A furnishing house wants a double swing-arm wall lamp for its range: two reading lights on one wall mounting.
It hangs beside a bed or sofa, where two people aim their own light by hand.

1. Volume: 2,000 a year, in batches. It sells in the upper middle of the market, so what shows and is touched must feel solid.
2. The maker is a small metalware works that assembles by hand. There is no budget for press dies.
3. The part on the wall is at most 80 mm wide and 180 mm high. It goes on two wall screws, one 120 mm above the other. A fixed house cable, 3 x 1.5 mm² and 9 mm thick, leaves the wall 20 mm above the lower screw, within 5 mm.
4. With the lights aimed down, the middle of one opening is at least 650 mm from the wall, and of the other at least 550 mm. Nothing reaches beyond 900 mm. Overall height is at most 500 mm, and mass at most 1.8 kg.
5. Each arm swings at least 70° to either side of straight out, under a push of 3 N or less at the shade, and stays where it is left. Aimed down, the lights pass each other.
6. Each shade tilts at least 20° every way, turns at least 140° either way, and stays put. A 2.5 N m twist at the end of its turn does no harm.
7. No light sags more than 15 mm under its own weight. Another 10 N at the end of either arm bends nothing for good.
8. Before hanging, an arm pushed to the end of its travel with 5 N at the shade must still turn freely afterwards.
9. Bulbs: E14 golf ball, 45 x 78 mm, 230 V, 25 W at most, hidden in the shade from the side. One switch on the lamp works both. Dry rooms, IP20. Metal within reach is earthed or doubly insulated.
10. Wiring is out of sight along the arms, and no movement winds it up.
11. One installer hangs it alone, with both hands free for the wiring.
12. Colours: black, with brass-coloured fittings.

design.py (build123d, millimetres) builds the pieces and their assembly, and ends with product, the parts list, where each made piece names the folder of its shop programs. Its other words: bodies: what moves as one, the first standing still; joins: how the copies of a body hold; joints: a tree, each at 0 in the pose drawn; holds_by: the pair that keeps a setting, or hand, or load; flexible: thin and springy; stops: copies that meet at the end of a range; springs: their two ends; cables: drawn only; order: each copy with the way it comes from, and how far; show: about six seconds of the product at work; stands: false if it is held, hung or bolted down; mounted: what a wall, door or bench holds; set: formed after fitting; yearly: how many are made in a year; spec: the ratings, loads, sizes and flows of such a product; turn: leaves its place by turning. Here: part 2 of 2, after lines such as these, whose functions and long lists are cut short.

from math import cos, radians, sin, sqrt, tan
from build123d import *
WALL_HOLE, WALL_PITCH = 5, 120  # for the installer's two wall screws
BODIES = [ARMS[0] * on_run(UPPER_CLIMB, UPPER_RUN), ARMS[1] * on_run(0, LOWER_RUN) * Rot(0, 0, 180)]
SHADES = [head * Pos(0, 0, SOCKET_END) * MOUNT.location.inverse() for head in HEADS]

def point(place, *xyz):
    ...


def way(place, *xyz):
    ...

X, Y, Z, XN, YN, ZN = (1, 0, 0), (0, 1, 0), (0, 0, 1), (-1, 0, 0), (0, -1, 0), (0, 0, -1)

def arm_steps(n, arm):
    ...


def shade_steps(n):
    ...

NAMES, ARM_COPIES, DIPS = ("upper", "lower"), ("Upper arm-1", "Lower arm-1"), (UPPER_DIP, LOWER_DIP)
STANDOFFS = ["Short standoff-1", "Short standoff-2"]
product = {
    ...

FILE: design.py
    "order": [
        {"put": ["Spindle-1"]},
        {"put": ["Post-1"], "from": Z, "travel": 60},
        {"put": ["Post-2"], "from": ZN, "travel": 60},
        *arm_steps(1, ARM_COPIES[0]), *arm_steps(2, ARM_COPIES[1]),
        {"group": "box", "steps": [{"put": ["Wall box-1"]}, {"put": ["Earth stud-2"], "from": Y, "travel": 15}, {"put": ["Hook stud-1"], "from": Z, "travel": 15},
                                   *[{"put": [f"Earth {part}-2"], "path": [[0, -12, 0], [-30, 0, 0]]} for part in ("washer", "tag", "nut")]]},
        {"put": ["@box"], "from": XN, "travel": 20},
        *[{"put": [f"{piece}-1", f"{piece}-2"], "from": XN, "travel": 35} for piece in ("Post washer", "Post nut", "Nipple cap")],
        {"put": ["Switch-1"], "from": Y, "travel": 25},
        *shade_steps(1), *shade_steps(2),
        {"group": "plate", "steps": [
            {"put": ["Wall plate-1"]},
            {"put": ["Ear nut-1"], "from": Y, "travel": 10},
            {"put": ["Ear nut-2"], "from": YN, "travel": 10},
            {"put": ["Earth stud-1", *STANDOFFS], "from": XN, "travel": 15},
            {"put": ["Terminal block-1", "Terminal plug-1", "Earth washer-1"], "from": X, "travel": 30},
            {"put": ["Earth tag-1", "Fixing screw-1", "Fixing screw-2"], "from": X, "travel": 30},
            {"put": ["Earth nut-1"], "from": X, "travel": 25}]},
        # On site the plate is fixed and wired alone; then the lamp is plugged in and dropped on its hook
        {"put": ["@plate"], "path": [[0, 0, -5], [-35, 0, 0]]},
        {"put": ["Side screw-1"], "from": YN, "travel": 15},
        {"put": ["Side screw-2"], "from": Y, "travel": 15},
        *[{"put": [f"Bulb-{i + 1}"], "from": way(SHADES[i], *Z), "travel": 120} for i in (0, 1)],
    ],
    "show": [
        {"light": True, "seconds": 0.6},
        {"move": {"upper swing": -50, "lower swing": 40}, "seconds": 1.5},
        {"move": {"upper aim.lean": 25, "lower turn": 40}, "seconds": 1},
        {"move": {"upper swing": 40, "lower swing": -50}, "seconds": 1.8},
        {"move": {"upper swing": 0, "lower swing": 0, "upper aim.lean": 0, "lower turn": 0}, "seconds": 1.2},
    ],
    "stands": False,
    "mounted": ["Wall plate-1"],
    "spec": {"size": [810, None, 420], "volts": 230, "watts": 50, "ip": 20, "mates": [["Wall plate-1", f"holes {WALL_PITCH}"]],
             "loads": [{"on": ARM_COPIES[i], "newtons": 10, "way": ZN, "at": point(BODIES[i], 0, 0, 0)} for i in (0, 1)]
             + [{"joint": "upper swing", "newton_metres": 3.3}, {"joint": "upper turn", "newton_metres": 2.5}]},  # a hand at the stops
}
